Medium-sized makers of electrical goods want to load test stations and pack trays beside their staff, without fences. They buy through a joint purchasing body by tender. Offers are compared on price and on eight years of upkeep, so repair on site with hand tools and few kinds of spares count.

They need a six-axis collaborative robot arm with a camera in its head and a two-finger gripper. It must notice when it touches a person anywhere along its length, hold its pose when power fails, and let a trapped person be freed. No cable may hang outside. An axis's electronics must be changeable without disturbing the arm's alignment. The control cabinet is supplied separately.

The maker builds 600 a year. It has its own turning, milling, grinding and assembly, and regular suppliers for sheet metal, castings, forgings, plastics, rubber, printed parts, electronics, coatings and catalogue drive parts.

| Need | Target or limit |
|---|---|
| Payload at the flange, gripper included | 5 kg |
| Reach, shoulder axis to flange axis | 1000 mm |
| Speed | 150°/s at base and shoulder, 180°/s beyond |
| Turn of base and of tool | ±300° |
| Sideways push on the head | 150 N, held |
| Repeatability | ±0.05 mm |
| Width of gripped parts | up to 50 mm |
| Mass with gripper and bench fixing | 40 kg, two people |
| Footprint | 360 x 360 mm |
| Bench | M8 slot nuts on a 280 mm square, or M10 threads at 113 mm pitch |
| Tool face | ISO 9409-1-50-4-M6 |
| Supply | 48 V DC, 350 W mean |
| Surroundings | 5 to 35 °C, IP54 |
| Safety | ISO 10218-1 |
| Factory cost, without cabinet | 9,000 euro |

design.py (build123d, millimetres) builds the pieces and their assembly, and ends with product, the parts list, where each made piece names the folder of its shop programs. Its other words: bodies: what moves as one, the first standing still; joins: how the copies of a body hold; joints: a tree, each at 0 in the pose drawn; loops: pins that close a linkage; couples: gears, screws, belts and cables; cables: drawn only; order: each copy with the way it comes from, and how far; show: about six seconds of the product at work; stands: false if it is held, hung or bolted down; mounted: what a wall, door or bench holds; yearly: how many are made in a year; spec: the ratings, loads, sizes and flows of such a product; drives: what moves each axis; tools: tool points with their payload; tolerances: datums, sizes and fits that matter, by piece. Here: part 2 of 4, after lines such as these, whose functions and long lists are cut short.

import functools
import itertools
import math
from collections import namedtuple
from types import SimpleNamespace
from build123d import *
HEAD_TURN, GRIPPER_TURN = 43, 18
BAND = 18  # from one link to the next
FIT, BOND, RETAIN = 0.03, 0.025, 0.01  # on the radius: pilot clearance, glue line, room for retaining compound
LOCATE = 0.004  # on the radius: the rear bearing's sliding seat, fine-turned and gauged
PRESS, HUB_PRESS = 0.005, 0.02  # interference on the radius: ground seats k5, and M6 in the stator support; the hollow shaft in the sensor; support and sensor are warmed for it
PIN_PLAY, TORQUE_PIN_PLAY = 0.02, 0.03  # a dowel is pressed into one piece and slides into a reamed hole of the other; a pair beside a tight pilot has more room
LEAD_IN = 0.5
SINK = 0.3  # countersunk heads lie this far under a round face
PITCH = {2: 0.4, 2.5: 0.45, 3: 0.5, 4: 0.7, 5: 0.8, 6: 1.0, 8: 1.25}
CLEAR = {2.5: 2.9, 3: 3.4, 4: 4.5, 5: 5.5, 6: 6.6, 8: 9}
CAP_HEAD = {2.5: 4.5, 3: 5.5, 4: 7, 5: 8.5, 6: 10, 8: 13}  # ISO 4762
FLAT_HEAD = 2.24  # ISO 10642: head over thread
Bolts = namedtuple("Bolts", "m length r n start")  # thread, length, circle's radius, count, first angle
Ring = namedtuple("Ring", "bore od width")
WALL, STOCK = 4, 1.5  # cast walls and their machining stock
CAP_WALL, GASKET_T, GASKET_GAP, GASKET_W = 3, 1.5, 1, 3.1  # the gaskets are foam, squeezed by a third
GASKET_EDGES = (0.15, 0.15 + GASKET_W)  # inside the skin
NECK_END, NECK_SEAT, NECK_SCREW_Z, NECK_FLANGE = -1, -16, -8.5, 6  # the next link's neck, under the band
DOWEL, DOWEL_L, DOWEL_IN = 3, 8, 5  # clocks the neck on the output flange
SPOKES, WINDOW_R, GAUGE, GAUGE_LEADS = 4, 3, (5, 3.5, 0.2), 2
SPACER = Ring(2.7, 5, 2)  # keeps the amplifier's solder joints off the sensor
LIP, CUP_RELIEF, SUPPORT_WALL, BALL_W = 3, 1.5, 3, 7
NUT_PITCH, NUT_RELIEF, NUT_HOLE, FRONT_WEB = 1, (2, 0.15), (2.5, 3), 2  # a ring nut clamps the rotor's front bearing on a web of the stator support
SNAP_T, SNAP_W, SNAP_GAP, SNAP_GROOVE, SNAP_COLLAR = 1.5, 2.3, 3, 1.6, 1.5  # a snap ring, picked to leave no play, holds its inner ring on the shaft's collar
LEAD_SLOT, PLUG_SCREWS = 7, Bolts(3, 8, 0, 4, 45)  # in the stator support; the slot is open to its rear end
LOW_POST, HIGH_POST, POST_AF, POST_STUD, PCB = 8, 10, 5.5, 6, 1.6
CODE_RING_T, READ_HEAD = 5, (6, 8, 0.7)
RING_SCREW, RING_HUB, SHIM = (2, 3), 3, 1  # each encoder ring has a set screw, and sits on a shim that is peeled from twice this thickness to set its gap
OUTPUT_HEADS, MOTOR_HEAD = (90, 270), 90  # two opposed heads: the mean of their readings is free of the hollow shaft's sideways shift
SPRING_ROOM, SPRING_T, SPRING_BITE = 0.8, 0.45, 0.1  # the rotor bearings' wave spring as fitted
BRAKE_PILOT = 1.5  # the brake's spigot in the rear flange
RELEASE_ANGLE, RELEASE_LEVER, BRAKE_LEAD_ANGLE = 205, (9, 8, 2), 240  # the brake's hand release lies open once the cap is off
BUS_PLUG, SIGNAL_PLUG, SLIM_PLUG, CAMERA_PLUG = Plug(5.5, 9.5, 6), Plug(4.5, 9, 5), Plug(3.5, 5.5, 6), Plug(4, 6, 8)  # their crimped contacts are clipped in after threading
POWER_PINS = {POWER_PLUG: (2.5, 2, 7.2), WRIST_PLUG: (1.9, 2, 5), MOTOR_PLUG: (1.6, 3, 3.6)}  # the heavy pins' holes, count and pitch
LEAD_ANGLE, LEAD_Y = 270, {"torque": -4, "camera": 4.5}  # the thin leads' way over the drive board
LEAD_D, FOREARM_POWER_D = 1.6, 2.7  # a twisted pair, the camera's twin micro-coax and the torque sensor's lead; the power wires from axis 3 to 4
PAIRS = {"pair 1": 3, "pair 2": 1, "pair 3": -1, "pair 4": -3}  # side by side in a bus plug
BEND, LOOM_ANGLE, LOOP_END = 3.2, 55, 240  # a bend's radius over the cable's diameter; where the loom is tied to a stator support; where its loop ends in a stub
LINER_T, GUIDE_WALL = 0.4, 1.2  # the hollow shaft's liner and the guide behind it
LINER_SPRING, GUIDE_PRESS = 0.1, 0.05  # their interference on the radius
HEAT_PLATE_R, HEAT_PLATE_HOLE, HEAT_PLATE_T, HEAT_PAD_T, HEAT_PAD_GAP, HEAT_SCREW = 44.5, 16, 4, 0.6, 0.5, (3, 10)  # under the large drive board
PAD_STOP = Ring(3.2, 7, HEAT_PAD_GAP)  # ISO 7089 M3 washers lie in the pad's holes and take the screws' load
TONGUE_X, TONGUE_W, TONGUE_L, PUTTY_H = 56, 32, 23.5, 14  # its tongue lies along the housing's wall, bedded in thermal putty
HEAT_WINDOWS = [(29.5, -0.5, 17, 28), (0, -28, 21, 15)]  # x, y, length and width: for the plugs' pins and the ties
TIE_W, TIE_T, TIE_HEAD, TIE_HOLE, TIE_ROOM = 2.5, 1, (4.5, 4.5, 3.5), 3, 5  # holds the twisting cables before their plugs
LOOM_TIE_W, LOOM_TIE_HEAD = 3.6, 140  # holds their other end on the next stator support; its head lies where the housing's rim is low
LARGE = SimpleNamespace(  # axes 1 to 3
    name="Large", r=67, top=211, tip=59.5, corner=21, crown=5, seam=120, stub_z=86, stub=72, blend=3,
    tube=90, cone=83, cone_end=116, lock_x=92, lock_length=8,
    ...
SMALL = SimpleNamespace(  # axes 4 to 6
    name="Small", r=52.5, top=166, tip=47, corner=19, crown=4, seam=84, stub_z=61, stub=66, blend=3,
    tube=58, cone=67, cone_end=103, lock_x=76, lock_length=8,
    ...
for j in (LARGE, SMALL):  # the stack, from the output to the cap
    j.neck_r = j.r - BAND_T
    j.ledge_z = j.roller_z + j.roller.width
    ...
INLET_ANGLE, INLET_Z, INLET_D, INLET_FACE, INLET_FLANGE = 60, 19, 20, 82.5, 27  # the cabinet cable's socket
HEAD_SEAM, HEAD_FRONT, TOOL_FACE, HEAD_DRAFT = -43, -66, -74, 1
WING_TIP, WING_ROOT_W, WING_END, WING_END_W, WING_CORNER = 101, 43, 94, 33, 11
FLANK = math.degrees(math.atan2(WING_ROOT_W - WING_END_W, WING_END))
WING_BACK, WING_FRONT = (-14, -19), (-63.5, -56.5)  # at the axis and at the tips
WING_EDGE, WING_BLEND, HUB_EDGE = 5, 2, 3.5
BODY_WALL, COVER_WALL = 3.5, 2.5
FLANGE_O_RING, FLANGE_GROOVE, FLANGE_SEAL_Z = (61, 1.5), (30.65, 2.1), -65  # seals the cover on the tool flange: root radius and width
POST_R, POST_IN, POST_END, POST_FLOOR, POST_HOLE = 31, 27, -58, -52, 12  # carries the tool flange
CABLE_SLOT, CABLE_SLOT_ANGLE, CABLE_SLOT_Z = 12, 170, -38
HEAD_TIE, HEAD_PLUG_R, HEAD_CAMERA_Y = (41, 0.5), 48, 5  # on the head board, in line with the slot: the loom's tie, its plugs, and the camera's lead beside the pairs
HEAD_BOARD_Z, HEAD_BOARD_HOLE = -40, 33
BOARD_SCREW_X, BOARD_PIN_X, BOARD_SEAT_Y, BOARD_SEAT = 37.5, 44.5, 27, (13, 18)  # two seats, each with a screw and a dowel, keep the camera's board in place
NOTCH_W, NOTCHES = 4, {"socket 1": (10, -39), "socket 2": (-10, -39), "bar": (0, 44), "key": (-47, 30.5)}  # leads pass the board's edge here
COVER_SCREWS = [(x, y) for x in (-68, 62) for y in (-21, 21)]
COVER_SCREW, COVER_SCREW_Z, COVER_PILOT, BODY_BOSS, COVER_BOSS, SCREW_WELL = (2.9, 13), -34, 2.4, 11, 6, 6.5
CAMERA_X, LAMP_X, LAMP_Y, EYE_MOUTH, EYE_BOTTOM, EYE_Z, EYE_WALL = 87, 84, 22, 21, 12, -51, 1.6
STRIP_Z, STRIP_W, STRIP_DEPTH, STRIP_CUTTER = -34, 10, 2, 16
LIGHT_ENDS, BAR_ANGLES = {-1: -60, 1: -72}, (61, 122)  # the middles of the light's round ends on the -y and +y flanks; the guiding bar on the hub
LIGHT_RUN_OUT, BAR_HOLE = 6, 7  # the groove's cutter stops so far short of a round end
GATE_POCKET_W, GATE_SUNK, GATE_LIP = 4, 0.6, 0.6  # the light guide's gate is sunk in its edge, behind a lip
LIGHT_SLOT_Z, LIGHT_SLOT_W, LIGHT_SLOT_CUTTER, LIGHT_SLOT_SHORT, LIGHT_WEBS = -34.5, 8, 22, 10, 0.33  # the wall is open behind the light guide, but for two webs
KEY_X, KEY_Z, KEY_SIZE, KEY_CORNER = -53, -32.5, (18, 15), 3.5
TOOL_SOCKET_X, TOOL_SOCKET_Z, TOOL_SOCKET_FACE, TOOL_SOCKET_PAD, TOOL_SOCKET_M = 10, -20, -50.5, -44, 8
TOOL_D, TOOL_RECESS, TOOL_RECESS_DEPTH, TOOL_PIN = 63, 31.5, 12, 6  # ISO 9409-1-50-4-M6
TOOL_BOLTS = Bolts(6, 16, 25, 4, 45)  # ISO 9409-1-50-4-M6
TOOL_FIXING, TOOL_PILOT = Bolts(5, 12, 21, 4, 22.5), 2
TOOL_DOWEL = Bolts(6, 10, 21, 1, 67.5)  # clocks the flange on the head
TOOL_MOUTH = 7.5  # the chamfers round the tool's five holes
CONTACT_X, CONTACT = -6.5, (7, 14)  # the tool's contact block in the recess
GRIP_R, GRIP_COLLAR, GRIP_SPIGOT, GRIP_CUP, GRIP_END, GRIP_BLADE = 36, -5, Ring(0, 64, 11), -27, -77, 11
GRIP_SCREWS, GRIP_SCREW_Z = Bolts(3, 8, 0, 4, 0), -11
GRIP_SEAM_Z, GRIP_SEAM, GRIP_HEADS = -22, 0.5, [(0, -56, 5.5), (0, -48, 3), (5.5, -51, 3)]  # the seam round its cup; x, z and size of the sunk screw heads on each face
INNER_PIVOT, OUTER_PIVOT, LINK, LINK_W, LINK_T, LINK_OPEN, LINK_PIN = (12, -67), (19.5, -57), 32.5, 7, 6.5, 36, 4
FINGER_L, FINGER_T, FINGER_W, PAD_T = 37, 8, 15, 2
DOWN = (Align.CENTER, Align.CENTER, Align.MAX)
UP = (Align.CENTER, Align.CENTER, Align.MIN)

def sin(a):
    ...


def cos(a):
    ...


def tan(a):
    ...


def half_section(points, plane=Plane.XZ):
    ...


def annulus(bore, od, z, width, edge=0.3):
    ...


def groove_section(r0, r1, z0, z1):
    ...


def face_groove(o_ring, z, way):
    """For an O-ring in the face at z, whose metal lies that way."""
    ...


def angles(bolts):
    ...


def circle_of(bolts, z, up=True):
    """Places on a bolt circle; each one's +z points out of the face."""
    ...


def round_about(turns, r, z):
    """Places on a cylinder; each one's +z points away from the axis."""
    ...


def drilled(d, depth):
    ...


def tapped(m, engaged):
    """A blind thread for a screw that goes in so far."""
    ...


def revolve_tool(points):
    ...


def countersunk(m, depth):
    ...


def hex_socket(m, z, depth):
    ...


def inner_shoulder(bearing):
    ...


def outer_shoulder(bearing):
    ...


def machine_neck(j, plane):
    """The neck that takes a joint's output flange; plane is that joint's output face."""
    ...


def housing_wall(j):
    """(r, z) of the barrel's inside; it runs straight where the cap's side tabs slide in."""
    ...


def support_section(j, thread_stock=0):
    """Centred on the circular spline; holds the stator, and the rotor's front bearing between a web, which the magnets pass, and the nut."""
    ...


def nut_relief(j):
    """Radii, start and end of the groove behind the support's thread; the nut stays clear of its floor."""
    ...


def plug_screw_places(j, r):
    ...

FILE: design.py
def stator_support(j):
    with BuildPart() as support:
        revolve(half_section(support_section(j)), Axis.Z)
        revolve(groove_section(*nut_relief(j)), Axis.Z, mode=Mode.SUBTRACT)
        revolve(face_groove(j.spline_o_ring, j.support_z, 1), Axis.Z, mode=Mode.SUBTRACT)
        with Locations(*circle_of(j.spline_bolts, j.support_z + j.support_flange)):
            drilled(CLEAR[j.spline_bolts.m], j.support_flange)
        with Locations(*plug_screw_places(j, j.support_r)):
            countersunk(PLUG_SCREWS.m, SUPPORT_WALL + 1)
        with BuildSketch(Plane.YZ.offset(-j.support_r)):
            with Locations((0, j.rear_z + BALL_W)):
                SlotCenterToCenter(2 * (j.rear_z + BALL_W - j.lead_z), LEAD_SLOT, rotation=90)
        extrude(amount=SUPPORT_WALL + 1, mode=Mode.SUBTRACT)
    return support.part


def make_large_stator_support():
    return stator_support(LARGE)


def make_small_stator_support():
    return stator_support(SMALL)


def nut_section(j):
    """Carries the shaft seal; its nose is centred in the front bearing's seat, and bears on the outer ring."""
    thread, nose, bore, seal, floor = j.nut / 2, j.front.od / 2 - FIT, outer_shoulder(j.front) - 0.2, j.shaft_seal.od / 2, j.seal_z + j.shaft_seal.width
    return [(seal, j.seal_z, LEAD_IN), (thread, j.seal_z, 0.7), (thread, j.land_z, 0.7), (nose, j.land_z), (nose, j.front_z, 0.2), (bore, j.front_z), (bore, floor), (seal, floor)]


def nut_holes(j):
    """For a pin spanner."""
    return circle_of(Bolts(*NUT_HOLE, (j.shaft_seal.od + j.nut - NUT_PITCH) / 4, 4, 45), j.seal_z, up=False)


def bearing_nut(j):
    with BuildPart() as nut:
        revolve(half_section(nut_section(j)), Axis.Z)
        with Locations(*nut_holes(j)):
            drilled(*NUT_HOLE)
    return nut.part


def make_large_bearing_nut():
    return bearing_nut(LARGE)


def make_small_bearing_nut():
    return bearing_nut(SMALL)


def rotor_shaft_seats(j):
    """Radius, start and end of what is ground: the wave generator's seat, the seal's land, the two bearings' seats and the encoder ring's."""
    return [(j.cam_seat / 2 - RETAIN, j.spline_z, j.support_z), (j.shaft_seal.bore / 2, j.support_z, j.land_z), (j.front.bore / 2 + PRESS, j.land_z, j.front_z + BALL_W),
            (j.rear.bore / 2 + PRESS, j.rear_z, j.brake_z), (j.code_ring.bore / 2 - RETAIN, j.motor_ring_z - SHIM, j.motor_ring_z + CODE_RING_T)]


def rotor_shaft_section(j, stock=0):
    """From the front: wave generator, seal, front bearing, collar, rotor, rear bearing, brake hub, encoder ring."""
    cam, land, front, rear, ring = (r + stock for r, *_ in rotor_shaft_seats(j))
    collar, rotor, step, hub = inner_shoulder(j.front), j.rotor_bore / 2 - BOND, inner_shoulder(j.rear), j.brake.bore / 2 - BOND
    rotor_end, shim, end, seal, bore = j.stator_z + j.stator.width + 2, j.motor_ring_z - SHIM, j.motor_ring_z + CODE_RING_T, j.inner_seal.od / 2, j.shaft_bore / 2
    wide, seal_end = seal - 0.6, j.spline_z + j.inner_seal.width
    return [(seal, j.spline_z, 0.3), (cam, j.spline_z, LEAD_IN), (cam, j.support_z), (land, j.support_z, 0.6), (land, j.land_z), (front, j.land_z, 0.3), (front, j.front_z + BALL_W),
            (collar, j.front_z + BALL_W), (collar, j.stator_z - 2), (rotor, j.stator_z - 2), (rotor, rotor_end, 0.3), (step, rotor_end), (step, j.rear_z), (rear, j.rear_z), (rear, j.brake_z, 0.1),
            (hub, j.brake_z), (hub, shim), (ring, shim), (ring, end, 0.2), (bore, end), (bore, rotor_end), (wide, rotor_end - wide + bore), (wide, seal_end), (seal, seal_end)]


def snap_groove(j):
    """Radii, start and end; it runs a little under the bearing."""
    return j.snap_root / 2, j.front.bore / 2 + 1, j.front_z - SNAP_T, j.front_z - SNAP_T + SNAP_GROOVE


def shaft_flats(j):
    """Distance from the axis, start and end of the flats that drive wave generator and brake."""
    return [(j.cam_seat / 2 - j.cam_flat, j.spline_z, j.support_z), (j.brake.bore / 2 - 0.7, j.brake_z, j.motor_ring_z - SHIM)]


def rotor_shaft(j):
    with BuildPart() as shaft:
        revolve(half_section(rotor_shaft_section(j)), Axis.Z)
        revolve(groove_section(*snap_groove(j)), Axis.Z, mode=Mode.SUBTRACT)
        for x, z0, z1 in shaft_flats(j):
            with Locations((x, 0, z0)):
                Box(3, 30, z1 - z0, align=(Align.MIN, Align.CENTER, Align.MIN), mode=Mode.SUBTRACT)
    return shaft.part


def make_large_rotor_shaft():
    return rotor_shaft(LARGE)


def make_small_rotor_shaft():
    return rotor_shaft(SMALL)


def brake_pilot(j):
    return round(outer_shoulder(j.rear), 1)


def rear_flange_section(j):
    """The rear bearing slides in it, pressed forward by the wave spring; its bore centres the brake."""
    plug, seat, z, bore = j.stator.od / 2 + BOND - RETAIN, j.rear.od / 2 + LOCATE, j.rear_z + BALL_W, brake_pilot(j)
    return [(seat, j.rear_z, LEAD_IN), (plug, j.rear_z, LEAD_IN), (plug, z), (j.support_r, z), (j.support_r, j.brake_z, LEAD_IN), (bore, j.brake_z, 0.3), (bore, z + SPRING_ROOM), (seat, z + SPRING_ROOM)]


def rear_flange(j):
    with BuildPart() as flange:
        revolve(half_section(rear_flange_section(j)), Axis.Z)
        with Locations(*circle_of(j.brake_bolts, j.brake_z)):
            drilled(j.brake_bolts.m, j.brake_z - j.rear_z)
        with Locations(*plug_screw_places(j, j.stator.od / 2)):
            tapped(PLUG_SCREWS.m, PLUG_SCREWS.length + SINK - SUPPORT_WALL)
    return flange.part


def make_large_rear_flange():
    return rear_flange(LARGE)


def make_small_rear_flange():
    return rear_flange(SMALL)


def board_hole(j):
    return j.cable_bore / 2 + 3.5


def pin_holes(plugs, board):
    """For the heavy pins of these plugs, on a board at that place."""
    for size, at in plugs.values():
        if size in POWER_PINS:
            hole, count, pitch = POWER_PINS[size]
            pins = [(board.inverse() * at * Pos(0, pitch * (k - (count - 1) / 2), size.long / 2)).position for k in range(count)]
            with Locations(*[(pin.X, pin.Y) for pin in pins]):
                Hole(hole / 2)


def pole_y(size, pole):
    return POWER_PINS[size][2] / 2 * (1 if pole == "minus" else -1)


def tied_cables(j):
    """For each tie's direction: y, height over the board's underside and radius of the outermost two cables in it."""
    return {0: [(j.power_y + pole_y(j.power_plug, "minus"), PCB + j.power_plug.thick / 2, j.power_d / 2), (j.bus_y + min(PAIRS.values()), PCB + BUS_PLUG.thick / 2, LEAD_D / 2)],
            LEAD_ANGLE: [(LEAD_Y[lead], PCB + SIGNAL_PLUG.thick / 2, LEAD_D / 2) for lead in ("camera", "torque")]}


def tie_holes(tie, cables):
    return [tie * Pos(TIE_W / 2, y + math.copysign(r + TIE_T / 2, y)) for y, _, r in cables]


def drive_board(j):
    with BuildPart() as board:
        Cylinder(j.board_r, PCB, align=UP)
        Hole(board_hole(j))
        with PolarLocations(j.posts.r, j.posts.n, j.posts.start):
            Hole(1.6)
        pin_holes(board_plugs(j), level(j.board_z))
        with Locations(*[at for turn, cables in tied_cables(j).items() for at in tie_holes(Rot(0, 0, turn) * Pos(j.top_plug_r, 0), cables)]):
            Hole(TIE_HOLE / 2)
    return board.part


def make_large_drive_board():
    return drive_board(LARGE)


def make_small_drive_board():
    return drive_board(SMALL)


def cable_guide_section(j):
    """z = 0 on the drive board's underside; the funnel's throat is narrower than the liner below it."""
    seat, throat, low = board_hole(j) + GUIDE_PRESS, j.cable_bore / 2 - LINER_T - 0.1, j.tail_z + SHIM - j.board_z
    return [(seat - GUIDE_WALL, PCB), (seat, PCB, 0.3), (seat, 0), (seat + GUIDE_WALL, 0), (seat + GUIDE_WALL, -GUIDE_WALL), (throat + 1.5, low), (throat, low, 0.3), (throat + 0.1, low + 1.5)]


def cable_guide(j):
    """Stands still with the board, and keeps the cables off the turning shaft's mouth and their pull off its encoder ring. It is captive between board and shaft."""
    with BuildPart() as guide:
        revolve(half_section(cable_guide_section(j)), Axis.Z)
        fillet([e for e in guide.edges().filter_by(GeomType.CIRCLE) if abs(e.radius - cable_guide_section(j)[0][0]) < 0.01 and e.arc_center.Z > 0], 1)
    return guide.part


def make_large_cable_guide():
    return cable_guide(LARGE)


def make_small_cable_guide():
    return cable_guide(SMALL)


TONGUE_ROOT = TONGUE_X - 2 * HEAT_PLATE_T  # where the bend begins; its inner radius is one thickness


def heat_plate_plan(tongue=0, hole=CLEAR[HEAT_SCREW[0]]):
    """The flat of the heat plate, with so much of its tongue."""
    flank, half = (HEAT_PLATE_R * cos(50), HEAT_PLATE_R * sin(50)), TONGUE_W / 2
    with BuildSketch() as plan:
        with BuildLine():
            ThreePointArc(flank, (-HEAT_PLATE_R, 0), (flank[0], -flank[1]))
            Polyline((flank[0], -flank[1]), (TONGUE_ROOT - 1, -half), (TONGUE_ROOT + tongue, -half), (TONGUE_ROOT + tongue, half), (TONGUE_ROOT - 1, half), flank)
        make_face()
        Circle(HEAT_PLATE_HOLE, mode=Mode.SUBTRACT)
        for x, y, length, width in HEAT_WINDOWS:
            with Locations((x, y)):
                RectangleRounded(length, width, 3, mode=Mode.SUBTRACT)
        with PolarLocations(LARGE.posts.r, LARGE.posts.n, LARGE.posts.start):
            Circle(hole / 2, mode=Mode.SUBTRACT)
    return plan.sketch


def make_heat_plate():
    """Leads the bridge's heat from under the large drive board into the housing's wall."""
    t = HEAT_PLATE_T
    with BuildPart() as plate:
        extrude(heat_plate_plan(), amount=t)
        with BuildSketch(Plane.XZ):
            with BuildLine():
                RadiusArc((TONGUE_ROOT, t), (TONGUE_X, -t), 2 * t)
                Polyline((TONGUE_X, -t), (TONGUE_X, -TONGUE_L), (TONGUE_X - t, -TONGUE_L), (TONGUE_X - t, -t))
                RadiusArc((TONGUE_ROOT, 0), (TONGUE_X - t, -t), t)
                Line((TONGUE_ROOT, 0), (TONGUE_ROOT, t))
            make_face()
        extrude(amount=TONGUE_W / 2, both=True)
    return plate.part


def heat_pad_plan():
    return heat_plate_plan(hole=PAD_STOP.od + 0.4)


def make_heat_pad():
    with BuildPart() as pad:
        extrude(heat_pad_plan(), amount=HEAT_PAD_T)
    return pad.part


def loom_grommet(j):
    """Its bore is narrower than the liner behind it, and keeps that in the shaft."""
    return Ring(j.cable_bore - 2, j.cable_bore + 2, PCB)


def amplifier_board(j):
    with BuildPart() as board:
        Cylinder(j.amplifier_r, PCB, align=UP)
        Hole(loom_grommet(j).od / 2)
        with PolarLocations(j.amplifier.r, j.amplifier.n, -j.amplifier.start):
            Hole(1.35)
    return board.part


def make_large_amplifier_board():
    return amplifier_board(LARGE)


def make_small_amplifier_board():
    return amplifier_board(SMALL)


# ================================================================ inside a joint: what the maker buys
ROLLER = 4.2  # half the diagonal of a crossed roller


def roller_outer_ring(j):
    p, b, od = j.roller_pitch / 2 + 0.25, j.roller.width, j.roller.od / 2
    with BuildPart() as ring:
        revolve(half_section([(p, 0), (od, 0, 0.7), (od, b, 0.7), (p, b), (p, b / 2 + ROLLER), (p + ROLLER, b / 2), (p, b / 2 - ROLLER)]), Axis.Z)
        with Locations(*circle_of(j.outer, 0, up=False)):
            drilled(CLEAR[j.outer.m], b)
            drilled(CAP_HEAD[j.outer.m] + 1, j.outer.m + 0.4)
    return ring.part


def roller_inner_ring(j):
    """With its row of crossed rollers, drawn as one ridge."""
    p, b, bore = j.roller_pitch / 2, j.roller.width, j.roller.bore / 2
    with BuildPart() as ring:
        revolve(half_section([(bore, 0, 0.7), (p - 0.25, 0), (p - 0.25, b / 2 - ROLLER), (p + 0.2, b / 2 - ROLLER), (p + 0.2 + ROLLER, b / 2), (p + 0.2, b / 2 + ROLLER), (p - 0.25, b / 2 + ROLLER),
                              (p - 0.25, b), (bore, b, 0.7)]), Axis.Z)
        with Locations(*circle_of(j.inner, b)):
            drilled(j.inner.m, b)
    return ring.part


def ball_ring(bearing, outer):
    """The outer ring is drawn with its seals, and with the balls as one ridge in the inner ring's groove."""
    r0, r1, w = bearing.bore / 2, bearing.od / 2, bearing.width
    split_r, seal_r = r0 + 0.32 * (r1 - r0) + 0.03 * outer, r0 + 0.7 * (r1 - r0)
    race = [(split_r, w / 2 + 1.2), (split_r - 0.6, w / 2), (split_r, w / 2 - 1.2)]
    with BuildPart() as ring:
        if outer:
            revolve(half_section([(split_r, 0.3), (seal_r, 0.3), (seal_r, 0), (r1, 0, 0.2), (r1, w, 0.2), (seal_r, w), (seal_r, w - 0.3), (split_r, w - 0.3), *race]), Axis.Z)
        else:
            revolve(half_section([(r0, 0, 0.2), (split_r, 0), *race[::-1], (split_r, w), (r0, w, 0.2)]), Axis.Z)
    return ring.part


def lip_seal(size):
    r0, r1, w = size.bore / 2, size.od / 2, size.width
    with BuildPart() as seal:
        revolve(half_section([(r1, 0, 0.3), (r1, w), (r1 - 0.8, w), (r1 - 0.8, 0.8), (r0 + 1.5, 0.8), (r0 + 1.4, 0.8 * w), (r0 + 0.5, 0.8 * w), (r0, 0.62 * w), (r0 + 0.7, 0.4 * w), (r0 + 0.8, 0)]), Axis.Z)
    return seal.part


def wave_spring(j):
    """Its crests reach a little into the bearing's outer ring and the rear flange, on which they press."""
    rise = SPRING_ROOM + 2 * SPRING_BITE - SPRING_T
    rims = [Spline([(size / 2 * cos(a), size / 2 * sin(a), rise * (1 + cos(j.waves * a)) / 2 - SPRING_BITE) for a in range(0, 360, 90 // j.waves)], periodic=True) for size in wave_spring_size(j)]
    with BuildPart() as spring:
        extrude(Face.make_surface_from_curves(*(rim.edge() for rim in rims)), SPRING_T, (0, 0, 1))
    return spring.part


def wave_spring_size(j):
    return j.rear.od - 4, j.rear.od - 0.4


def o_ring(bore, cord):
    with BuildPart() as ring:
        Torus((bore + cord) / 2, cord / 2)
    return ring.part


def washer(size):
    with BuildPart() as ring:
        Cylinder(size.od / 2, size.width, align=UP)
        Hole(size.bore / 2)
    return ring.part


def snap_ring(j):
    with BuildPart() as ring:
        add(washer(Ring(j.snap_root, j.snap_root + 2 * SNAP_W, SNAP_T)))
        Box(j.snap_root, SNAP_GAP, SNAP_T, align=(Align.MIN, Align.CENTER, Align.MIN), mode=Mode.SUBTRACT)
    return ring.part


def circular_spline(j):
    with BuildPart() as ring:
        revolve(annulus(j.spline.bore + 0.15, j.spline.od, 0, j.spline.width, 0.5), Axis.Z)  # the fine teeth are drawn as a smooth face
        with Locations(*circle_of(j.spline_bolts, j.spline.width)):
            drilled(CLEAR[j.spline_bolts.m], j.spline.width)
    return ring.part


def flexspline(j):
    r, t, low, boss, w = j.spline.bore / 2 - 0.25, j.cup_wall, -j.cup, j.boss.od / 2, j.spline.width
    with BuildPart() as cup:
        revolve(half_section([(j.boss.bore / 2, low, 0.3), (boss, low), (boss, low + t / 2), (r - t / 2, low + t / 2, 3 * t), (r - t / 2, -t), (r, 0), (r, w), (r - 1.5 * t, w),
                              (r - 1.5 * t, low + 1.5 * t, 2.5 * t), (boss, low + 1.5 * t), (boss, low + j.boss.width), (j.boss.bore / 2, low + j.boss.width)]), Axis.Z)
        with Locations(*circle_of(j.cup_bolts, low + j.boss.width)):
            drilled(CLEAR[j.cup_bolts.m], j.boss.width)
    return cup.part


def flatted_bore(d, flat):
    with BuildSketch() as bore:
        Circle(d / 2)
        with Locations((flat + 0.02, 0)):
            Rectangle(5, d, align=(Align.MIN, Align.CENTER), mode=Mode.SUBTRACT)
    return bore.sketch


def wave_generator(j):
    """Cam and flexible bearing; the oval, a few tenths, is drawn round."""
    r, w, ball, mid = j.spline.bore / 2 - 0.25 - 1.5 * j.cup_wall - 0.1, j.spline.width, 0.07 * j.spline.bore, 0.41 * j.spline.bore
    with BuildPart() as cam:
        revolve(half_section([(0, 0), (r, 0, LEAD_IN), (r, w), (mid + 0.4 * ball, w), (mid + 0.4 * ball, w / 2), (mid - 0.4 * ball, w / 2), (mid - 0.4 * ball, w), (0, w)]), Axis.Z)
        with Locations((0, 0, w / 2 + 0.2)):
            with PolarLocations(mid, 23):
                Sphere(ball / 2)
        extrude(flatted_bore(j.cam_seat, shaft_flats(j)[0][0]), amount=w, mode=Mode.SUBTRACT)
    return cam.part


def stator_stack(j):
    with BuildPart() as stack:
        revolve(annulus(j.stator.bore, j.stator.od, 0, j.stator.width, 0.2), Axis.Z)
        with PolarLocations(j.stator.bore / 2, 18):
            Box(2.4, 1.2, j.stator.width, align=UP, mode=Mode.SUBTRACT)  # slot mouths
    return stack.part


def stator_windings(j):
    inner, outer = j.stator.bore + 2.6, j.stator.od - 2 * j.stator_rim
    with BuildPart() as coils:
        for z, tip in ((-j.winding, -j.winding), (j.stator.width, j.stator.width + j.winding)):
            revolve(annulus(inner, outer, z, j.winding, 0.25 * j.winding), Axis.Z)
            with Locations((0, 0, tip)):
                with PolarLocations((inner + outer) / 4, 18):
                    Box((outer - inner) / 2 + 2, 1, j.winding, mode=Mode.SUBTRACT)  # between the coils
    return coils.part


def motor_rotor(j):
    outer, length = j.magnet_r, j.stator.width + 4
    with BuildPart() as rotor:
        revolve(annulus(j.rotor_bore, 2 * outer, 0, length, 0.2), Axis.Z)
        with PolarLocations(outer, 20):
            Box(outer - j.rotor_bore / 2, 0.5, length, align=UP, mode=Mode.SUBTRACT)  # between the magnets
    return rotor.part


DISC_Z, DISC_T = 2, 2.5  # the brake's friction disc, between its end plate and armature


def brake_body(j):
    """End plate with its spigot, armature with its release lever, and coil yoke."""
    bore, disc, r, w = j.brake.bore / 2 + 3.5, j.brake_disc / 2 + 0.5, j.brake.od / 2, j.brake.width
    gap, spigot, (reach, wide, thick) = DISC_Z + DISC_T, brake_pilot(j) - FIT, RELEASE_LEVER
    with BuildPart() as body:
        with Locations(Rot(0, 0, RELEASE_ANGLE) * Pos(r + reach / 2 - 0.5, 0, gap)):
            Box(reach + 1, wide, thick, align=UP)
        revolve(half_section([(bore, -BRAKE_PILOT), (spigot, -BRAKE_PILOT, 0.3), (spigot, 0), (r, 0, 0.3), (r, gap + 2), (r - 1.5, gap + 2), (r - 1.5, gap + 2.4), (r, gap + 2.4), (r, w, 0.5), (bore, w), (bore, gap + 0.1), (disc, gap + 0.1),
                              (disc, DISC_Z - 0.1), (bore, DISC_Z - 0.1)]), Axis.Z)
        with Locations(*circle_of(j.brake_bolts, w)):
            drilled(CLEAR[j.brake_bolts.m], w)
            drilled(CAP_HEAD[j.brake_bolts.m] + 0.6, j.brake_bolts.m + 0.4)
        with Locations(*circle_of(j.posts, w)):
            drilled(j.posts.m, POST_STUD + 1)
    return body.part


def hub_splines(j, play=0):
    r = j.brake.bore / 2 + 2.5
    with BuildSketch() as splines:
        Circle(r + play)
        with PolarLocations(r + play, 12, 15):
            Rectangle(2, 3 - 2 * play, mode=Mode.SUBTRACT)
    return splines.sketch


def brake_hub(j):
    with BuildPart() as hub:
        extrude(hub_splines(j), amount=9)
        extrude(flatted_bore(j.brake.bore, shaft_flats(j)[1][0]), amount=9, mode=Mode.SUBTRACT)
    return hub.part


def brake_disc(j):
    """Floats on the hub's splines, so that both its faces bite."""
    with BuildPart() as disc:
        Cylinder(j.brake_disc / 2, DISC_T, align=UP)
        extrude(hub_splines(j, FIT), amount=DISC_T, mode=Mode.SUBTRACT)
    return disc.part


def ring_screw_place(bore):
    return round_about([180], bore / 2 + RING_HUB, (CODE_RING_T - 2) / 2)[0]


def code_ring(j, bore):
    """A hub and a disc whose face, at +z, carries the magnetic track."""
    r, hub = j.code_ring.od / 2, bore / 2 + RING_HUB
    with BuildPart() as ring:
        revolve(half_section([(bore / 2, 0, 0.1), (hub, 0), (hub, CODE_RING_T - 2), (r, CODE_RING_T - 2), (r, CODE_RING_T), (bore / 2, CODE_RING_T, 0.1)]), Axis.Z)
        with Locations(ring_screw_place(bore)):
            drilled(RING_SCREW[0], RING_HUB + 1)
    return ring.part


def shim_size(bore):
    return Ring(bore, bore + 2 * RING_HUB, SHIM)


def encoder_reader(j):
    """A ring board between the two encoder rings: two heads on top for the output's, one below for the motor's."""
    track = j.code_ring.od / 2 - 3
    with BuildPart() as reader:
        Cylinder(j.brake.od / 2, PCB, align=UP)
        Hole(track - 5)
        with Locations(*[Rot(0, 0, turn) * Pos(track, 0, PCB) for turn in OUTPUT_HEADS], Rot(0, 0, MOTOR_HEAD) * Pos(track, 0, -READ_HEAD[2])):
            Box(*READ_HEAD, align=UP)
        with PolarLocations(j.posts.r, j.posts.n, j.posts.start):
            Hole(j.posts.m / 2 + 0.05)
    return reader.part


def standoff(length):
    relief = 1.5 * PITCH[3]
    with BuildPart() as post:
        Cylinder(0.59 * POST_AF, length, align=UP)
        chamfer(post.edges().filter_by(GeomType.CIRCLE), 0.08 * POST_AF)
        with BuildSketch():
            RegularPolygon(POST_AF / 2, 6, major_radius=False, rotation=30)
        extrude(amount=length, mode=Mode.INTERSECT)
        with Locations((0, 0, length)):
            drilled(3, POST_STUD)
        Cylinder(1.5 - 0.65 * PITCH[3], relief, align=DOWN)
        with Locations((0, 0, -relief)):
            Cylinder(1.5, POST_STUD - relief, align=DOWN)
        chamfer(post.edges().group_by(Axis.Z)[0], 0.6 * PITCH[3])
    return post.part


def plug(size):
    """Socket and latched plug; the cable leaves at +z."""
    t, w, length = size
    with BuildPart() as mated:
        Box(t, w, length, align=UP)
        chamfer(mated.edges().filter_by(Axis.Z).group_by(Axis.X)[0], 0.25 * t)  # keys it
        with Locations((-t / 2, 0, 0.6 * length)):
            Box(1.2, 0.3 * w, 0.6 * length)
    return mated.part


def cable_tie(j, turn=0):
    (right, high, big), (left, low, small) = tied_cables(j)[turn]
    with BuildPart() as tie:
        with BuildSketch(Plane.YZ):
            loop = Polygon((left - small, 0), (right + big, 0), (right + big, high + big), ((right + left) / 2, high + big), (left + small, low + small), (left - small, low + small), align=None)
            offset(amount=TIE_T)
            add(loop, mode=Mode.SUBTRACT)
        extrude(amount=TIE_W)
        with Locations((TIE_W / 2, right, high + big + TIE_T / 2)):
            Box(*TIE_HEAD, align=UP)
    return tie.part


def loom_tie(j):
    """Round a stator support and the loom, which lies against it at +x."""
    middle = j.support_r + j.loom_r
    leaves = math.degrees(math.acos((j.support_r - j.loom_r) / middle))
    with BuildPart() as tie:
        with BuildSketch():
            for more, mode in ((TIE_T, Mode.ADD), (0, Mode.SUBTRACT)):
                with BuildLine():
                    support = CenterArc((0, 0), j.support_r + more, leaves, 360 - 2 * leaves)
                    loom = CenterArc((middle, 0), j.loom_r + more, -leaves, 2 * leaves)
                    Line(support @ 1, loom @ 0)
                    Line(loom @ 1, support @ 0)
                make_face(mode=mode)
        extrude(amount=LOOM_TIE_W)
        with Locations(*round_about([LOOM_TIE_HEAD - LOOM_ANGLE], j.support_r + TIE_T / 2, LOOM_TIE_W / 2)):
            Box(*TIE_HEAD, align=UP)
    return tie.part


def shaft_liner(j):
    with BuildPart() as liner:
        revolve(annulus(j.cable_bore - 2 * LINER_T, j.cable_bore + 2 * LINER_SPRING, j.sensor_z, j.tail_z - j.sensor_z, 0.05), Axis.Z)
    return liner.part


def make_thermal_putty():
    """Fills the gap between the heat plate's tongue and the housing's wall."""
    wall = housing_wall(LARGE)[-2:]
    with BuildPart() as putty:
        revolve(half_section([*wall, (0, wall[1][1]), (0, wall[0][1])]), Axis.Z)
        with Locations((TONGUE_X, 0, LARGE.plate_z - TONGUE_L)):
            Box(10, TONGUE_W, PUTTY_H, align=(Align.MIN, Align.CENTER, Align.MIN), mode=Mode.INTERSECT)
    return putty.part

def grommet(size, rims):
    bore, shank, rim, height, low = size.bore / 2, size.od / 2, size.od / 2 + rims[0], rims[1], -size.width
    with BuildPart() as ring:
        revolve(half_section([(bore, low - height, 0.3), (rim, low - height, 0.3), (rim, low), (shank, low), (shank, 0), (rim, 0), (rim, height, 0.3), (bore, height, 0.3)]), Axis.Z)
    return ring.part


def make_spacer():
    with BuildPart() as spacer:
        revolve(annulus(SPACER.bore, SPACER.od, 0, SPACER.width, 0.1), Axis.Z)
    return spacer.part


def make_strain_gauge():
    with BuildPart() as gauge:
        Box(*GAUGE, align=UP)
    return gauge.part


def cap_screw(m, length):
    with BuildPart() as screw:
        revolve(half_section([(0, -length), (m / 2, -length, 0.12 * m), (m / 2, 0), (CAP_HEAD[m] / 2, 0), (CAP_HEAD[m] / 2, m, 0.1 * m), (0, m)]), Axis.Z)
        hex_socket(m, m, 0.55 * m)
    return screw.part


def flat_screw(m, length):
    r = FLAT_HEAD * m / 2
    with BuildPart() as screw:
        revolve(half_section([(0, -length), (m / 2, -length, 0.1 * m), (m / 2, m / 2 - r), (r, 0), (0, 0)]), Axis.Z)
        with BuildSketch():
            RegularPolygon(0.31 * m, 6, major_radius=False)
        extrude(amount=-0.44 * m, mode=Mode.SUBTRACT)
    return screw.part


def set_screw(m, length):
    with BuildPart() as screw:
        revolve(half_section([(0, -length), (m / 2, -length, 0.12 * m), (m / 2, 0), (0, 0)]), Axis.Z)
        with BuildSketch():
            RegularPolygon(0.225 * m, 6, major_radius=False)
        extrude(amount=-0.4 * length, mode=Mode.SUBTRACT)
    return screw.part


def dowel(d, length):
    with BuildPart() as pin:
        revolve(half_section([(0, 0), (d / 2, 0, 0.1 * d), (d / 2, length, 0.1 * d), (0, length)]), Axis.Z)
    return pin.part


def make_cover_screw():
    d, length = COVER_SCREW
    with BuildPart() as screw:
        revolve(half_section([(0, -length), (0.3, -length), (d / 2, 0.8 * d - length), (d / 2, 0), (2.75, 0), (2.75, 1.4), (1.8, 2.4), (0, 2.4)]), Axis.Z)
        with Locations((0, 0, 2.4)):
            Box(2.6, 0.6, 1.3, align=DOWN, mode=Mode.SUBTRACT)
            Box(0.6, 2.6, 1.3, align=DOWN, mode=Mode.SUBTRACT)
    return screw.part


def make_base_socket():
    """Hybrid panel socket for the cabinet's cable; its thread points to -z."""
    with BuildPart() as socket:
        revolve(half_section([(0, -9), (INLET_D / 2, -9, 0.5), (INLET_D / 2, 0), (INLET_FLANGE / 2, 0), (INLET_FLANGE / 2, 3, 0.5), (11.5, 3), (11.5, 15, 0.5), (9.5, 15), (9.5, 6), (0, 6)]), Axis.Z)
        with Locations((0, 0, 6)):
            with PolarLocations(5.5, 8):
                Cylinder(0.8, 7, align=UP)
    return socket.part


# ================================================================ head
def wing_plan(inset=0):
    with BuildSketch() as plan:
        with BuildLine():
            for side in (1, -1):
                root = side * WING_ROOT_W
                Polyline((-WING_END, side * WING_END_W), (0, root), (WING_END, side * WING_END_W))
                ThreePointArc((side * WING_END, WING_END_W), (side * WING_TIP, 0), (side * WING_END, -WING_END_W))
        make_face()
        fillet([v for v in plan.vertices() if abs(v.X) > 1], WING_CORNER)
        fillet([v for v in plan.vertices() if abs(v.X) < 1], WING_TIP)  # inside the hub
        if inset:
            offset(amount=-inset)
    return plan.sketch


@functools.cache
def head_half(front, wall=0):
    """Hub and wings on one side of the seam; with a wall, the room inside them."""
    middle, tip, length = (abs(z - HEAD_SEAM) - wall for z in ((*WING_FRONT, HEAD_FRONT) if front else (*WING_BACK, 0)))
    hub, seam = SMALL.r - HEAD_SEAM * tan(HEAD_DRAFT) - wall, Plane.XY.offset(HEAD_SEAM)
    with BuildPart() as wings:
        extrude(Pos(0, 0, HEAD_SEAM) * wing_plan(wall), amount=40, dir=(0, 0, -1), taper=HEAD_DRAFT)
        with BuildSketch(Plane.XZ):
            with BuildLine():
                ThreePointArc((-WING_TIP - 1, HEAD_SEAM - tip), (0, HEAD_SEAM - middle), (WING_TIP + 1, HEAD_SEAM - tip))
                Polyline((WING_TIP + 1, HEAD_SEAM - tip), (WING_TIP + 1, HEAD_SEAM + 1), (-WING_TIP - 1, HEAD_SEAM + 1), (-WING_TIP - 1, HEAD_SEAM - tip))
            make_face()
        extrude(amount=60, both=True, mode=Mode.INTERSECT)
        fillet(wings.faces().sort_by(Axis.Z)[0].edges(), WING_EDGE - wall)
    with BuildPart() as half:
        revolve(half_section([(0, HEAD_SEAM), (hub, HEAD_SEAM), (hub - length * tan(HEAD_DRAFT), HEAD_SEAM - length), (0, HEAD_SEAM - length)], Plane.YZ), Axis.Z)
        if front:
            fillet(half.edges().sort_by(Axis.Z)[0], max(HUB_EDGE - wall, 1))
        add(wings.part)
        if not wall:
            fillet([e for e in half.edges(Select.NEW) if e.center().Z < HEAD_SEAM - 0.1], WING_BLEND)
        if not front:
            mirror(about=seam, mode=Mode.REPLACE)
    return half.part


def light_ends():
    """On the flanks; each place's +z points out of the wall, and its +x toward the hub."""
    return [Location(Plane((x, side * (WING_ROOT_W + x * tan(FLANK)), STRIP_Z), x_dir=(cos(FLANK), side * sin(FLANK), 0), z_dir=(-sin(FLANK), side * cos(FLANK), 0))) for side, x in LIGHT_ENDS.items()]


def light_zone(short):
    """The wing's tip, to so far short of the light's round ends."""
    (near_out, near_in), (far_out, far_in) = ([tuple((at * Pos(-short, 0, out)).position)[:2] for out in (20, -20)] for at in light_ends())
    with BuildSketch() as zone:
        Polygon(near_out, near_in, far_in, far_out, (-2 * WING_TIP, far_out[1]), (-2 * WING_TIP, near_out[1]), align=None)
    return zone.sketch


def light_track(short, inset=STRIP_DEPTH - STRIP_CUTTER / 2):
    """Flank, corner, tip, corner and flank, so far inside the skin; unless told, where the cutters' axis runs."""
    with BuildSketch() as inside:
        add(wing_plan(inset))
        add(light_zone(short), mode=Mode.INTERSECT)
    return Wire([e for e in inside.edges() if e.geom_type == GeomType.CIRCLE or abs((e % 0).X) > cos(FLANK + 1)]).order_edges()


def light_windows(track, webs=LIGHT_WEBS):
    """That track in three, less a share of its tip at each web."""
    return [Wire(track[:2]), Wire([track[2].trim(webs, 1 - webs)]), Wire(track[3:])]


def bar_track():
    return Edge.make_circle(SMALL.r - STRIP_DEPTH + 0.5 + STRIP_CUTTER / 2, start_angle=BAR_ANGLES[0], end_angle=BAR_ANGLES[1])


def cutter_sweep(track, cutter=STRIP_CUTTER, z=STRIP_Z):
    with BuildSketch(Plane.XY.offset(z)) as groove:
        SlotArc(track, cutter)
    return groove.sketch


def key_window(smaller=0):
    with BuildSketch(Plane((KEY_X, WING_ROOT_W, KEY_Z), x_dir=(-1, 0, 0), z_dir=(0, 1, 0))) as window:
        RectangleRounded(KEY_SIZE[0] - 2 * smaller, KEY_SIZE[1] - 2 * smaller, KEY_CORNER - smaller)
    return window.sketch


def tool_socket_places():
    return [Pos(x, TOOL_SOCKET_FACE, TOOL_SOCKET_Z) * Rot(90, 0, 0) for x in (TOOL_SOCKET_X, -TOOL_SOCKET_X)]


def board_seats(x, z):
    return [Rot(0, 0, a) * Pos(x, BOARD_SEAT_Y, z) for a in (0, 180)]


HEAD_NECK = Pos(0, 0, BAND)


@functools.cache
def head_room():
    """The head body's hollow, open to the front, less the flange's post, the bosses and the sockets' pad."""
    draft = tan(HEAD_DRAFT)
    with BuildPart() as room:
        add(head_half(False, BODY_WALL))
        with BuildSketch(Plane.XY.offset(HEAD_BOARD_Z + PCB)):
            with Locations(*COVER_SCREWS):
                Circle(BODY_BOSS / 2)
            with Locations(*[at * Pos(0, BOARD_SEAT[1] / 2 - 4) for at in board_seats((BOARD_SCREW_X + BOARD_PIN_X) / 2, 0)]):
                RectangleRounded(*BOARD_SEAT, 4)
        extrude(amount=-HEAD_BOARD_Z, taper=-HEAD_DRAFT, mode=Mode.SUBTRACT)
        with BuildSketch(Plane.XY.offset(TOOL_SOCKET_Z - 8)):
            with Locations((0, TOOL_SOCKET_PAD - 5)):
                Rectangle(60, 10)
        extrude(amount=30, taper=-HEAD_DRAFT, mode=Mode.SUBTRACT)
        revolve(half_section([(0, HEAD_SEAM), (POST_R - (POST_END - HEAD_SEAM) * draft, HEAD_SEAM), (POST_R - POST_END * draft, 0), (0, 0)]), Axis.Z, mode=Mode.SUBTRACT)
    return room.part


def head_post(stock=0):
    """(r, z) of the post in front of the seam."""
    return [(0, HEAD_SEAM), (POST_R - (POST_END - HEAD_SEAM) * tan(HEAD_DRAFT), HEAD_SEAM), (POST_R, POST_END), *[(POST_R - 0.1, POST_END - stock)] * bool(stock), (0, POST_END - stock)]


def head_well():
    """(r, z) of the hollow that the neck and the post share, as cast."""
    seat, bore = BAND + NECK_SEAT + STOCK, SMALL.flange_r - STOCK
    return [(0, POST_FLOOR), (POST_IN, POST_FLOOR, 1), (POST_IN + 1, 0.5, 1), (SMALL.rim_r, 0.5), (SMALL.rim_r + 0.5, seat), (bore - 0.4, seat), (bore, BAND + NECK_END + STOCK), (0, BAND + NECK_END + STOCK)]


def make_head_body():
    with BuildPart() as body:
        add(head_half(False))
        add(head_room(), mode=Mode.SUBTRACT)
        revolve(half_section(head_post()), Axis.Z)
        Cylinder(SMALL.neck_r, BAND + NECK_END, align=UP)
        revolve(half_section(head_well()), Axis.Z, mode=Mode.SUBTRACT)
        machine_neck(SMALL, HEAD_NECK)
        with Locations((0, 0, POST_FLOOR)):
            drilled(2 * POST_HOLE, 10)  # centres the tool flange
        with Locations(*circle_of(TOOL_FIXING, POST_FLOOR)):
            drilled(CLEAR[TOOL_FIXING.m], 10)
        with Locations(*circle_of(TOOL_DOWEL, POST_FLOOR)):
            drilled(TOOL_DOWEL.m + PIN_PLAY, 10)
        with Locations(*[at * Rot(180, 0, 0) for at in board_seats(BOARD_SCREW_X, HEAD_BOARD_Z + PCB)]):
            tapped(LARGE.posts.m, LARGE.posts.length - PCB)
        with Locations(*[at * Rot(180, 0, 0) for at in board_seats(BOARD_PIN_X, HEAD_BOARD_Z + PCB)]):
            drilled(DOWEL, DOWEL_IN + 1.5)
        with BuildSketch(Plane.XY.offset(CABLE_SLOT_Z).rotated((0, 0, CABLE_SLOT_ANGLE))):
            with Locations((POST_R - 2, 0)):
                SlotCenterToCenter(6, CABLE_SLOT)
        extrude(amount=POST_END - CABLE_SLOT_Z, mode=Mode.SUBTRACT)
        with Locations(*[(x, y, COVER_SCREW_Z) for x, y in COVER_SCREWS]):
            Cylinder(SCREW_WELL / 2, 25, align=UP, mode=Mode.SUBTRACT)
            drilled(3.2, 6)
        for track in (Wire(light_track(LIGHT_RUN_OUT)), bar_track()):
            extrude(cutter_sweep(track), amount=STRIP_W / 2, both=True, mode=Mode.SUBTRACT)
        with BuildSketch(*[Plane(at * Pos(-LIGHT_RUN_OUT / 2, 0)) for at in light_ends()]):
            SlotCenterToCenter(LIGHT_RUN_OUT, STRIP_W)
        extrude(amount=-STRIP_DEPTH, mode=Mode.SUBTRACT)
        for track in light_windows(light_track(LIGHT_SLOT_SHORT)):
            extrude(cutter_sweep(track, LIGHT_SLOT_CUTTER, LIGHT_SLOT_Z), amount=LIGHT_SLOT_W / 2, both=True, mode=Mode.SUBTRACT)
        with Locations(*round_about([90], SMALL.r, STRIP_Z)):
            drilled(BAR_HOLE, 6)  # the guiding bar's lead and plug
        extrude(key_window(), amount=-11, mode=Mode.SUBTRACT)
        with Locations(*tool_socket_places()):
            Cylinder(6.5, 4, align=UP, mode=Mode.SUBTRACT)
            drilled(TOOL_SOCKET_M, 8)
    return body.part


def eyes():
    return [(CAMERA_X, 0), (LAMP_X, LAMP_Y), (LAMP_X, -LAMP_Y)]


def eye_cone(wall=0):
    """Half section of a recess in front of the camera or an illuminator."""
    spread = (EYE_MOUTH - EYE_BOTTOM) / 2 / (EYE_Z - WING_FRONT[1] + 2)
    return ((0, EYE_Z), (EYE_BOTTOM / 2 + wall, EYE_Z), (EYE_BOTTOM / 2 + wall + 12 * spread, EYE_Z - 12), (0, EYE_Z - 12))


@functools.cache
def cover_inside():
    """What stands inside the cover: the backs of the three recesses, and the screw bosses."""
    with BuildPart() as inside:
        with Locations(*eyes()):
            add(revolve_tool(eye_cone(EYE_WALL * 1.2)))
        with BuildSketch(Plane.XY.offset(HEAD_BOARD_Z)):
            with Locations(*COVER_SCREWS):
                Circle(COVER_BOSS / 2)
        extrude(amount=-25, taper=-0.7)
        with Locations(*[(x, y, HEAD_BOARD_Z) for x, y in COVER_SCREWS]):
            Cone(COVER_PILOT / 2 - 0.16, COVER_PILOT / 2, 17.5, align=DOWN, mode=Mode.SUBTRACT)
    return inside.part


@functools.cache
def cover_openings():
    with BuildPart() as openings:
        with Locations(*eyes()):
            add(revolve_tool(eye_cone()))
        with Locations((0, 0, HEAD_FRONT + COVER_WALL - LEAD_IN)):
            Cone(TOOL_D / 2 + 0.5, TOOL_D / 2 + 0.3, COVER_WALL + 1.5, align=DOWN)
    return openings.part


@functools.cache
def cover_room():
    with BuildPart() as room:
        add(head_half(True, COVER_WALL))
        add(cover_inside(), mode=Mode.SUBTRACT)
        with Locations((0, 0, HEAD_FRONT + COVER_WALL)):
            Cone(TOOL_D / 2 + 0.3, TOOL_D / 2 + 0.3 + LEAD_IN, LEAD_IN, align=DOWN)  # leads the O-ring in
    return room.part


def head_outline(inset):
    with BuildSketch() as outline:
        add(wing_plan(inset))
        Circle(SMALL.r - HEAD_SEAM * tan(HEAD_DRAFT) - inset)
    return outline.sketch


def make_head_gasket():
    outer, inner = (head_outline(inset) for inset in GASKET_EDGES)
    with BuildPart() as ring:
        extrude(outer, amount=GASKET_T)
        extrude(inner, amount=GASKET_T, mode=Mode.SUBTRACT)
    return ring.part


def make_head_cover():
    with BuildPart() as cover:
        add(head_half(True))
        add(cover_room(), mode=Mode.SUBTRACT)
        split(bisect_by=Plane.XY.offset(HEAD_SEAM - GASKET_GAP), keep=Keep.BOTTOM)
        with BuildPart() as bosses:
            add(cover_inside())
            split(bisect_by=Plane.XY.offset(HEAD_SEAM - GASKET_GAP), keep=Keep.TOP)
        add(cover_openings(), mode=Mode.SUBTRACT)
    return cover.part


def light_gate():
    """On the floor of the gate's pocket, at the lip."""
    return Pos(0.1 + GATE_LIP - WING_TIP, 0, STRIP_Z - STRIP_W / 2 + 2 * BOND + GATE_SUNK)


def make_light_guide():
    """Opal; a row of LEDs on the head board's rim lights its back through the wall's windows."""
    middle = Plane.XY.offset(STRIP_Z)
    with BuildPart() as guide:
        with BuildSketch(middle):
            add(wing_plan(0.1))
            add(wing_plan(STRIP_DEPTH - BOND), mode=Mode.SUBTRACT)
            add(light_zone(-STRIP_W / 2), mode=Mode.INTERSECT)
        extrude(amount=STRIP_W / 2 - 2 * BOND, dir=(0, 0, 1))
        draft(guide.faces().sort_by(Axis.Z)[1:-1], middle, 0.6)
        mirror(about=middle)
        with BuildSketch(*[Plane(at) for at in light_ends()]):
            Rectangle(STRIP_W, 2 * STRIP_W, align=(Align.MIN, Align.CENTER))
            Circle(STRIP_W / 2 - 1.5 * BOND, mode=Mode.SUBTRACT)
        extrude(amount=2 * STRIP_DEPTH, both=True, mode=Mode.SUBTRACT)
        with Locations(light_gate()):
            Box(STRIP_DEPTH, GATE_POCKET_W, STRIP_W, align=(Align.MIN, Align.CENTER, Align.MAX), mode=Mode.SUBTRACT)
    return guide.part


def make_guiding_bar():
    inner = SMALL.r - STRIP_DEPTH + 0.5
    with BuildPart() as bar:
        revolve(half_section([(inner, -STRIP_W / 2 + 0.1), (inner + 2, -STRIP_W / 2 + 0.1, 0.5), (inner + 2, STRIP_W / 2 - 0.1, 0.5), (inner, STRIP_W / 2 - 0.1)], Plane.XZ.rotated((0, 0, BAR_ANGLES[0]))),
                Axis.Z, BAR_ANGLES[1] - BAR_ANGLES[0])
    return bar.part


def make_guiding_key():
    flank = WING_ROOT_W + (WING_ROOT_W - WING_END_W) * KEY_X / WING_END
    with BuildPart() as key:
        extrude(key_window(BOND), amount=-10.5)
        face = Plane((KEY_X, flank + 0.5, 0), z_dir=(WING_END_W - WING_ROOT_W, WING_END, 0))
        split(bisect_by=face, keep=Keep.BOTTOM)
        split(bisect_by=face.offset(-BODY_WALL - 0.5), keep=Keep.TOP)
        chamfer(key.faces().sort_by(Axis.Y)[-1].edges(), 0.6)
    return key.part


def head_board_outline():
    with BuildSketch() as outline:
        add(wing_plan(BODY_WALL + 1))
        Circle(SMALL.r - BODY_WALL - 0.5)
        fillet([v for v in outline.vertices() if abs(math.hypot(v.X, v.Y) - SMALL.r + BODY_WALL + 0.5) < 0.01], 3)
        Circle(HEAD_BOARD_HOLE, mode=Mode.SUBTRACT)
        with Locations(*[(x, -y - math.copysign(10, y)) for x, y in NOTCHES.values()]):
            SlotCenterToCenter(20, NOTCH_W, rotation=90, mode=Mode.SUBTRACT)
    return outline.sketch


def head_tie():
    return Rot(0, 0, -CABLE_SLOT_ANGLE) * Pos(*HEAD_TIE)


def make_head_board():
    with BuildPart() as board:
        extrude(head_board_outline(), amount=PCB)
        with Locations(*[(x, -y) for x, y in COVER_SCREWS], *[(at.position.X, -at.position.Y) for at in board_seats(BOARD_SCREW_X, 0)]):
            Hole(1.6)
        with Locations(*[(at.position.X, -at.position.Y) for at in board_seats(BOARD_PIN_X, 0)]):
            Hole(DOWEL / 2 + 0.025)
        with Locations(*tie_holes(head_tie(), tied_cables(SMALL)[LEAD_ANGLE])):
            Hole(TIE_HOLE / 2)
    return board.part


def tool_flange_section():
    """ISO 9409-1-50-4-M6, with a pilot for the head's post."""
    r, pilot, floor = TOOL_D / 2, POST_HOLE - FIT, TOOL_FACE + TOOL_RECESS_DEPTH
    return [(0, floor), (TOOL_RECESS / 2, floor), (TOOL_RECESS / 2, TOOL_FACE, LEAD_IN), (r, TOOL_FACE, LEAD_IN), (r, POST_END, LEAD_IN), (pilot, POST_END), (pilot, POST_END + TOOL_PILOT, LEAD_IN), (0, POST_END + TOOL_PILOT)]


def contact_window(smaller=0):
    with BuildSketch() as window:
        with Locations((CONTACT_X, 0)):
            RectangleRounded(CONTACT[0] - 2 * smaller, CONTACT[1] - 2 * smaller, 2 - smaller)
    return window.sketch


def tool_holes():
    return [*circle_of(TOOL_BOLTS, TOOL_FACE, up=False), Pos(TOOL_BOLTS.r, 0, TOOL_FACE) * Rot(180, 0, 0)]


def make_tool_flange():
    with BuildPart() as flange:
        revolve(half_section(tool_flange_section()), Axis.Z)
        revolve(annulus(2 * FLANGE_GROOVE[0], TOOL_D + 2, FLANGE_SEAL_Z - FLANGE_GROOVE[1] / 2, FLANGE_GROOVE[1], 0.05), Axis.Z, mode=Mode.SUBTRACT)
        with Locations(*circle_of(TOOL_BOLTS, TOOL_FACE, up=False)):
            tapped(TOOL_BOLTS.m, 8)
        with Locations(tool_holes()[-1]):
            drilled(TOOL_PIN, 8)
        with Locations(*tool_holes()):
            Cone(TOOL_MOUTH / 2 - 1, TOOL_MOUTH / 2, 1, align=DOWN, mode=Mode.SUBTRACT)
        with Locations(*circle_of(TOOL_DOWEL, POST_END)):
            drilled(TOOL_DOWEL.m, TOOL_DOWEL.length / 2 + 1.5)
        with Locations(*circle_of(TOOL_FIXING, POST_END)):
            tapped(TOOL_FIXING.m, TOOL_FIXING.length + POST_END - POST_FLOOR)
        extrude(contact_window(), amount=TOOL_FACE, mode=Mode.SUBTRACT)
    return flange.part


def make_tool_contacts():
    with BuildPart() as block:
        extrude(contact_window(BOND), amount=8)
        with Locations((CONTACT_X, 0, 0)):
            with GridLocations(2.5, 3, 2, 3):
                Cylinder(0.6, 0.5, align=UP, mode=Mode.SUBTRACT)
    return block.part


def make_camera():
    """Stands on the head board and looks along +z."""
    reach = HEAD_BOARD_Z - EYE_Z
    with BuildPart() as camera:
        Box(14, 16, 4, align=UP)
        revolve(half_section([(0, 4), (5, 4), (5, reach - 1.5, 0.5), (3.2, reach - 1.5), (2.5, reach - 2.5), (0, reach - 2)]), Axis.Z)
    return camera.part


def make_window():
    with BuildPart() as window:
        Cylinder(EYE_BOTTOM / 2 + EYE_WALL, 1, align=UP)
    return window.part


def make_illuminator():
    reach = HEAD_BOARD_Z - EYE_Z
    with BuildPart() as lamp:
        with BuildSketch(Plane.XZ):
            with BuildLine():
                Polyline((0, reach - 1.5), (0, 0), (4.5, 0), (4.5, 2), (7, reach - 3.5), (7, reach - 2.5))
                TangentArc((0, reach - 1.5), (7, reach - 2.5), tangent=(1, 0))
            make_face()
        revolve(axis=Axis.Z)
    return lamp.part


def tool_socket(slotted):
    """An M8 socket with its cap screwed on; the thread points to -z."""
    with BuildPart() as socket:
        r = 5.2 if slotted else 6
        revolve(half_section([(0, -7), (TOOL_SOCKET_M / 2, -7, 0.4), (TOOL_SOCKET_M / 2, 0), (6, 0), (6, 3, 0.4), (4.6, 3), (4.6, 4), (r, 4), (r, 11.5, 0.8), (3.6, 11.5), (3.4, 11.2), (0, 11.2)]), Axis.Z)
        if slotted:
            with Locations((0, 0, 11.5)):
                Box(1.2, 7, 1.5, align=DOWN, mode=Mode.SUBTRACT)
    return socket.part


# ================================================================ gripper
def make_gripper_coupling():
    end = GRIP_COLLAR - GRIP_SPIGOT.width
    with BuildPart() as coupling:
        revolve(half_section([(0, 4), (TOOL_RECESS / 2 - FIT, 4, LEAD_IN), (TOOL_RECESS / 2 - FIT, 0), (GRIP_R, 0, 0.5), (GRIP_R, GRIP_COLLAR, 0.3), (GRIP_SPIGOT.od / 2 - FIT, GRIP_COLLAR),
                              (GRIP_SPIGOT.od / 2 - FIT, end, LEAD_IN), (0, end)]), Axis.Z)
        with Locations((TOOL_BOLTS.r, 0, 0)):
            Cylinder(TOOL_PIN / 2 - 0.02, 5, align=UP)
        with Locations((CONTACT_X, 0, 4)):
            Box(CONTACT[0] - 1, CONTACT[1] - 2, TOOL_RECESS_DEPTH - 5, align=UP)  # spring contacts
        with Locations(*circle_of(TOOL_BOLTS, end, up=False)):
            drilled(CLEAR[TOOL_BOLTS.m], -end)
            drilled(CAP_HEAD[TOOL_BOLTS.m] + 0.5, 7)
        with Locations(*round_about(angles(GRIP_SCREWS), GRIP_SPIGOT.od / 2, GRIP_SCREW_Z)):
            drilled(GRIP_SCREWS.m, 6)
    return coupling.part


def make_gripper_body():
    end = GRIP_COLLAR - GRIP_SPIGOT.width - 0.5
    with BuildPart() as body:
        with BuildSketch(Plane.XZ):
            with BuildLine():
                Polyline((GRIP_R, GRIP_CUP), (GRIP_R, GRIP_COLLAR), (GRIP_SPIGOT.od / 2, GRIP_COLLAR), (GRIP_SPIGOT.od / 2, end), (0, end), (0, GRIP_END), (19, GRIP_END), (27, OUTER_PIVOT[1] - 3))
                RadiusArc((27, OUTER_PIVOT[1] - 3), (GRIP_R, GRIP_CUP), 70)
            make_face()
        revolve(axis=Axis.Z)
        with BuildSketch(Plane.YZ) as scoops:
            with BuildLine():
                Polyline((GRIP_BLADE, OUTER_PIVOT[1] + 6), (GRIP_BLADE, GRIP_END - 1), (GRIP_R + 1, GRIP_END - 1), (GRIP_R + 1, GRIP_CUP))
                TangentArc((GRIP_BLADE, OUTER_PIVOT[1] + 6), (GRIP_R + 1, GRIP_CUP), tangent=(0, 1))
            make_face()
            mirror(about=Plane.YZ)
        extrude(amount=GRIP_R, both=True, mode=Mode.SUBTRACT)
        revolve(groove_section(GRIP_R - GRIP_SEAM, GRIP_R, GRIP_SEAM_Z, GRIP_SEAM_Z + GRIP_SEAM), Axis.Z, mode=Mode.SUBTRACT)
        for (x, z, head), turn in itertools.product(GRIP_HEADS, (0, 180)):
            with BuildSketch(Plane.XZ.rotated((0, 0, turn)).offset(GRIP_BLADE - 1)):
                with Locations((x, z)):
                    Circle(head / 2 + GRIP_SEAM)
                    Circle(head / 2, mode=Mode.SUBTRACT)
                    RegularPolygon(head / 4, 6)
            extrude(amount=3, mode=Mode.SUBTRACT)
        with Locations((0, 0, GRIP_END)):
            Box(2 * GRIP_R, 6.6, INNER_PIVOT[1] - GRIP_END + 12, align=UP, mode=Mode.SUBTRACT)  # for the inner links' worm sectors
        with Locations(*[Pos(side * x, 0, z) * Rot(90, 0, 0) for side in (-1, 1) for x, z in (INNER_PIVOT, OUTER_PIVOT)]):
            Cylinder(LINK_PIN / 2 + 0.03, 2 * GRIP_R, mode=Mode.SUBTRACT)
        with Locations(*round_about([a - GRIPPER_TURN for a in angles(GRIP_SCREWS)], GRIP_R, GRIP_SCREW_Z)):
            countersunk(GRIP_SCREWS.m, 5)
    return body.part


def gripper_link(bridge, sector):
    """Hangs along -z from its pivot: two cheeks, a bridge and both pins."""
    inside = GRIP_BLADE + 0.3
    with BuildPart() as link:
        for y in (inside + LINK_T, -inside):
            with BuildSketch(Plane.XZ.offset(-y)):
                with Locations((0, -LINK / 2)):
                    SlotCenterToCenter(LINK, LINK_W, rotation=90)
            extrude(amount=LINK_T)
        with Locations((0, 0, -bridge[0])):
            Box(LINK_W - 1, 2 * inside, bridge[1] - bridge[0], align=DOWN)
        with Locations(*[Pos(0, 0, z) * Rot(90, 0, 0) for z in (0, -LINK)]):
            Cylinder(LINK_PIN / 2, 2 * (inside + LINK_T + 0.5))
        if sector:
            with BuildSketch(Plane.XZ):
                with BuildLine():
                    tooth = CenterArc((0, 0), INNER_PIVOT[0] - 0.3, 180 - 65, 70)
                    Polyline(tooth @ 1, (1, 0), tooth @ 0)
                make_face()
            extrude(amount=3, both=True)
    return link.part


def make_inner_link():
    return gripper_link((14, 21), True)


def make_outer_link():
    return gripper_link((22, 28), False)


KNUCKLE = (OUTER_PIVOT[0] - INNER_PIVOT[0], OUTER_PIVOT[1] - INNER_PIVOT[1])
FINGER_FACE = PAD_T - INNER_PIVOT[0]  # from the finger's inner pivot; the pads meet when the links hang straight
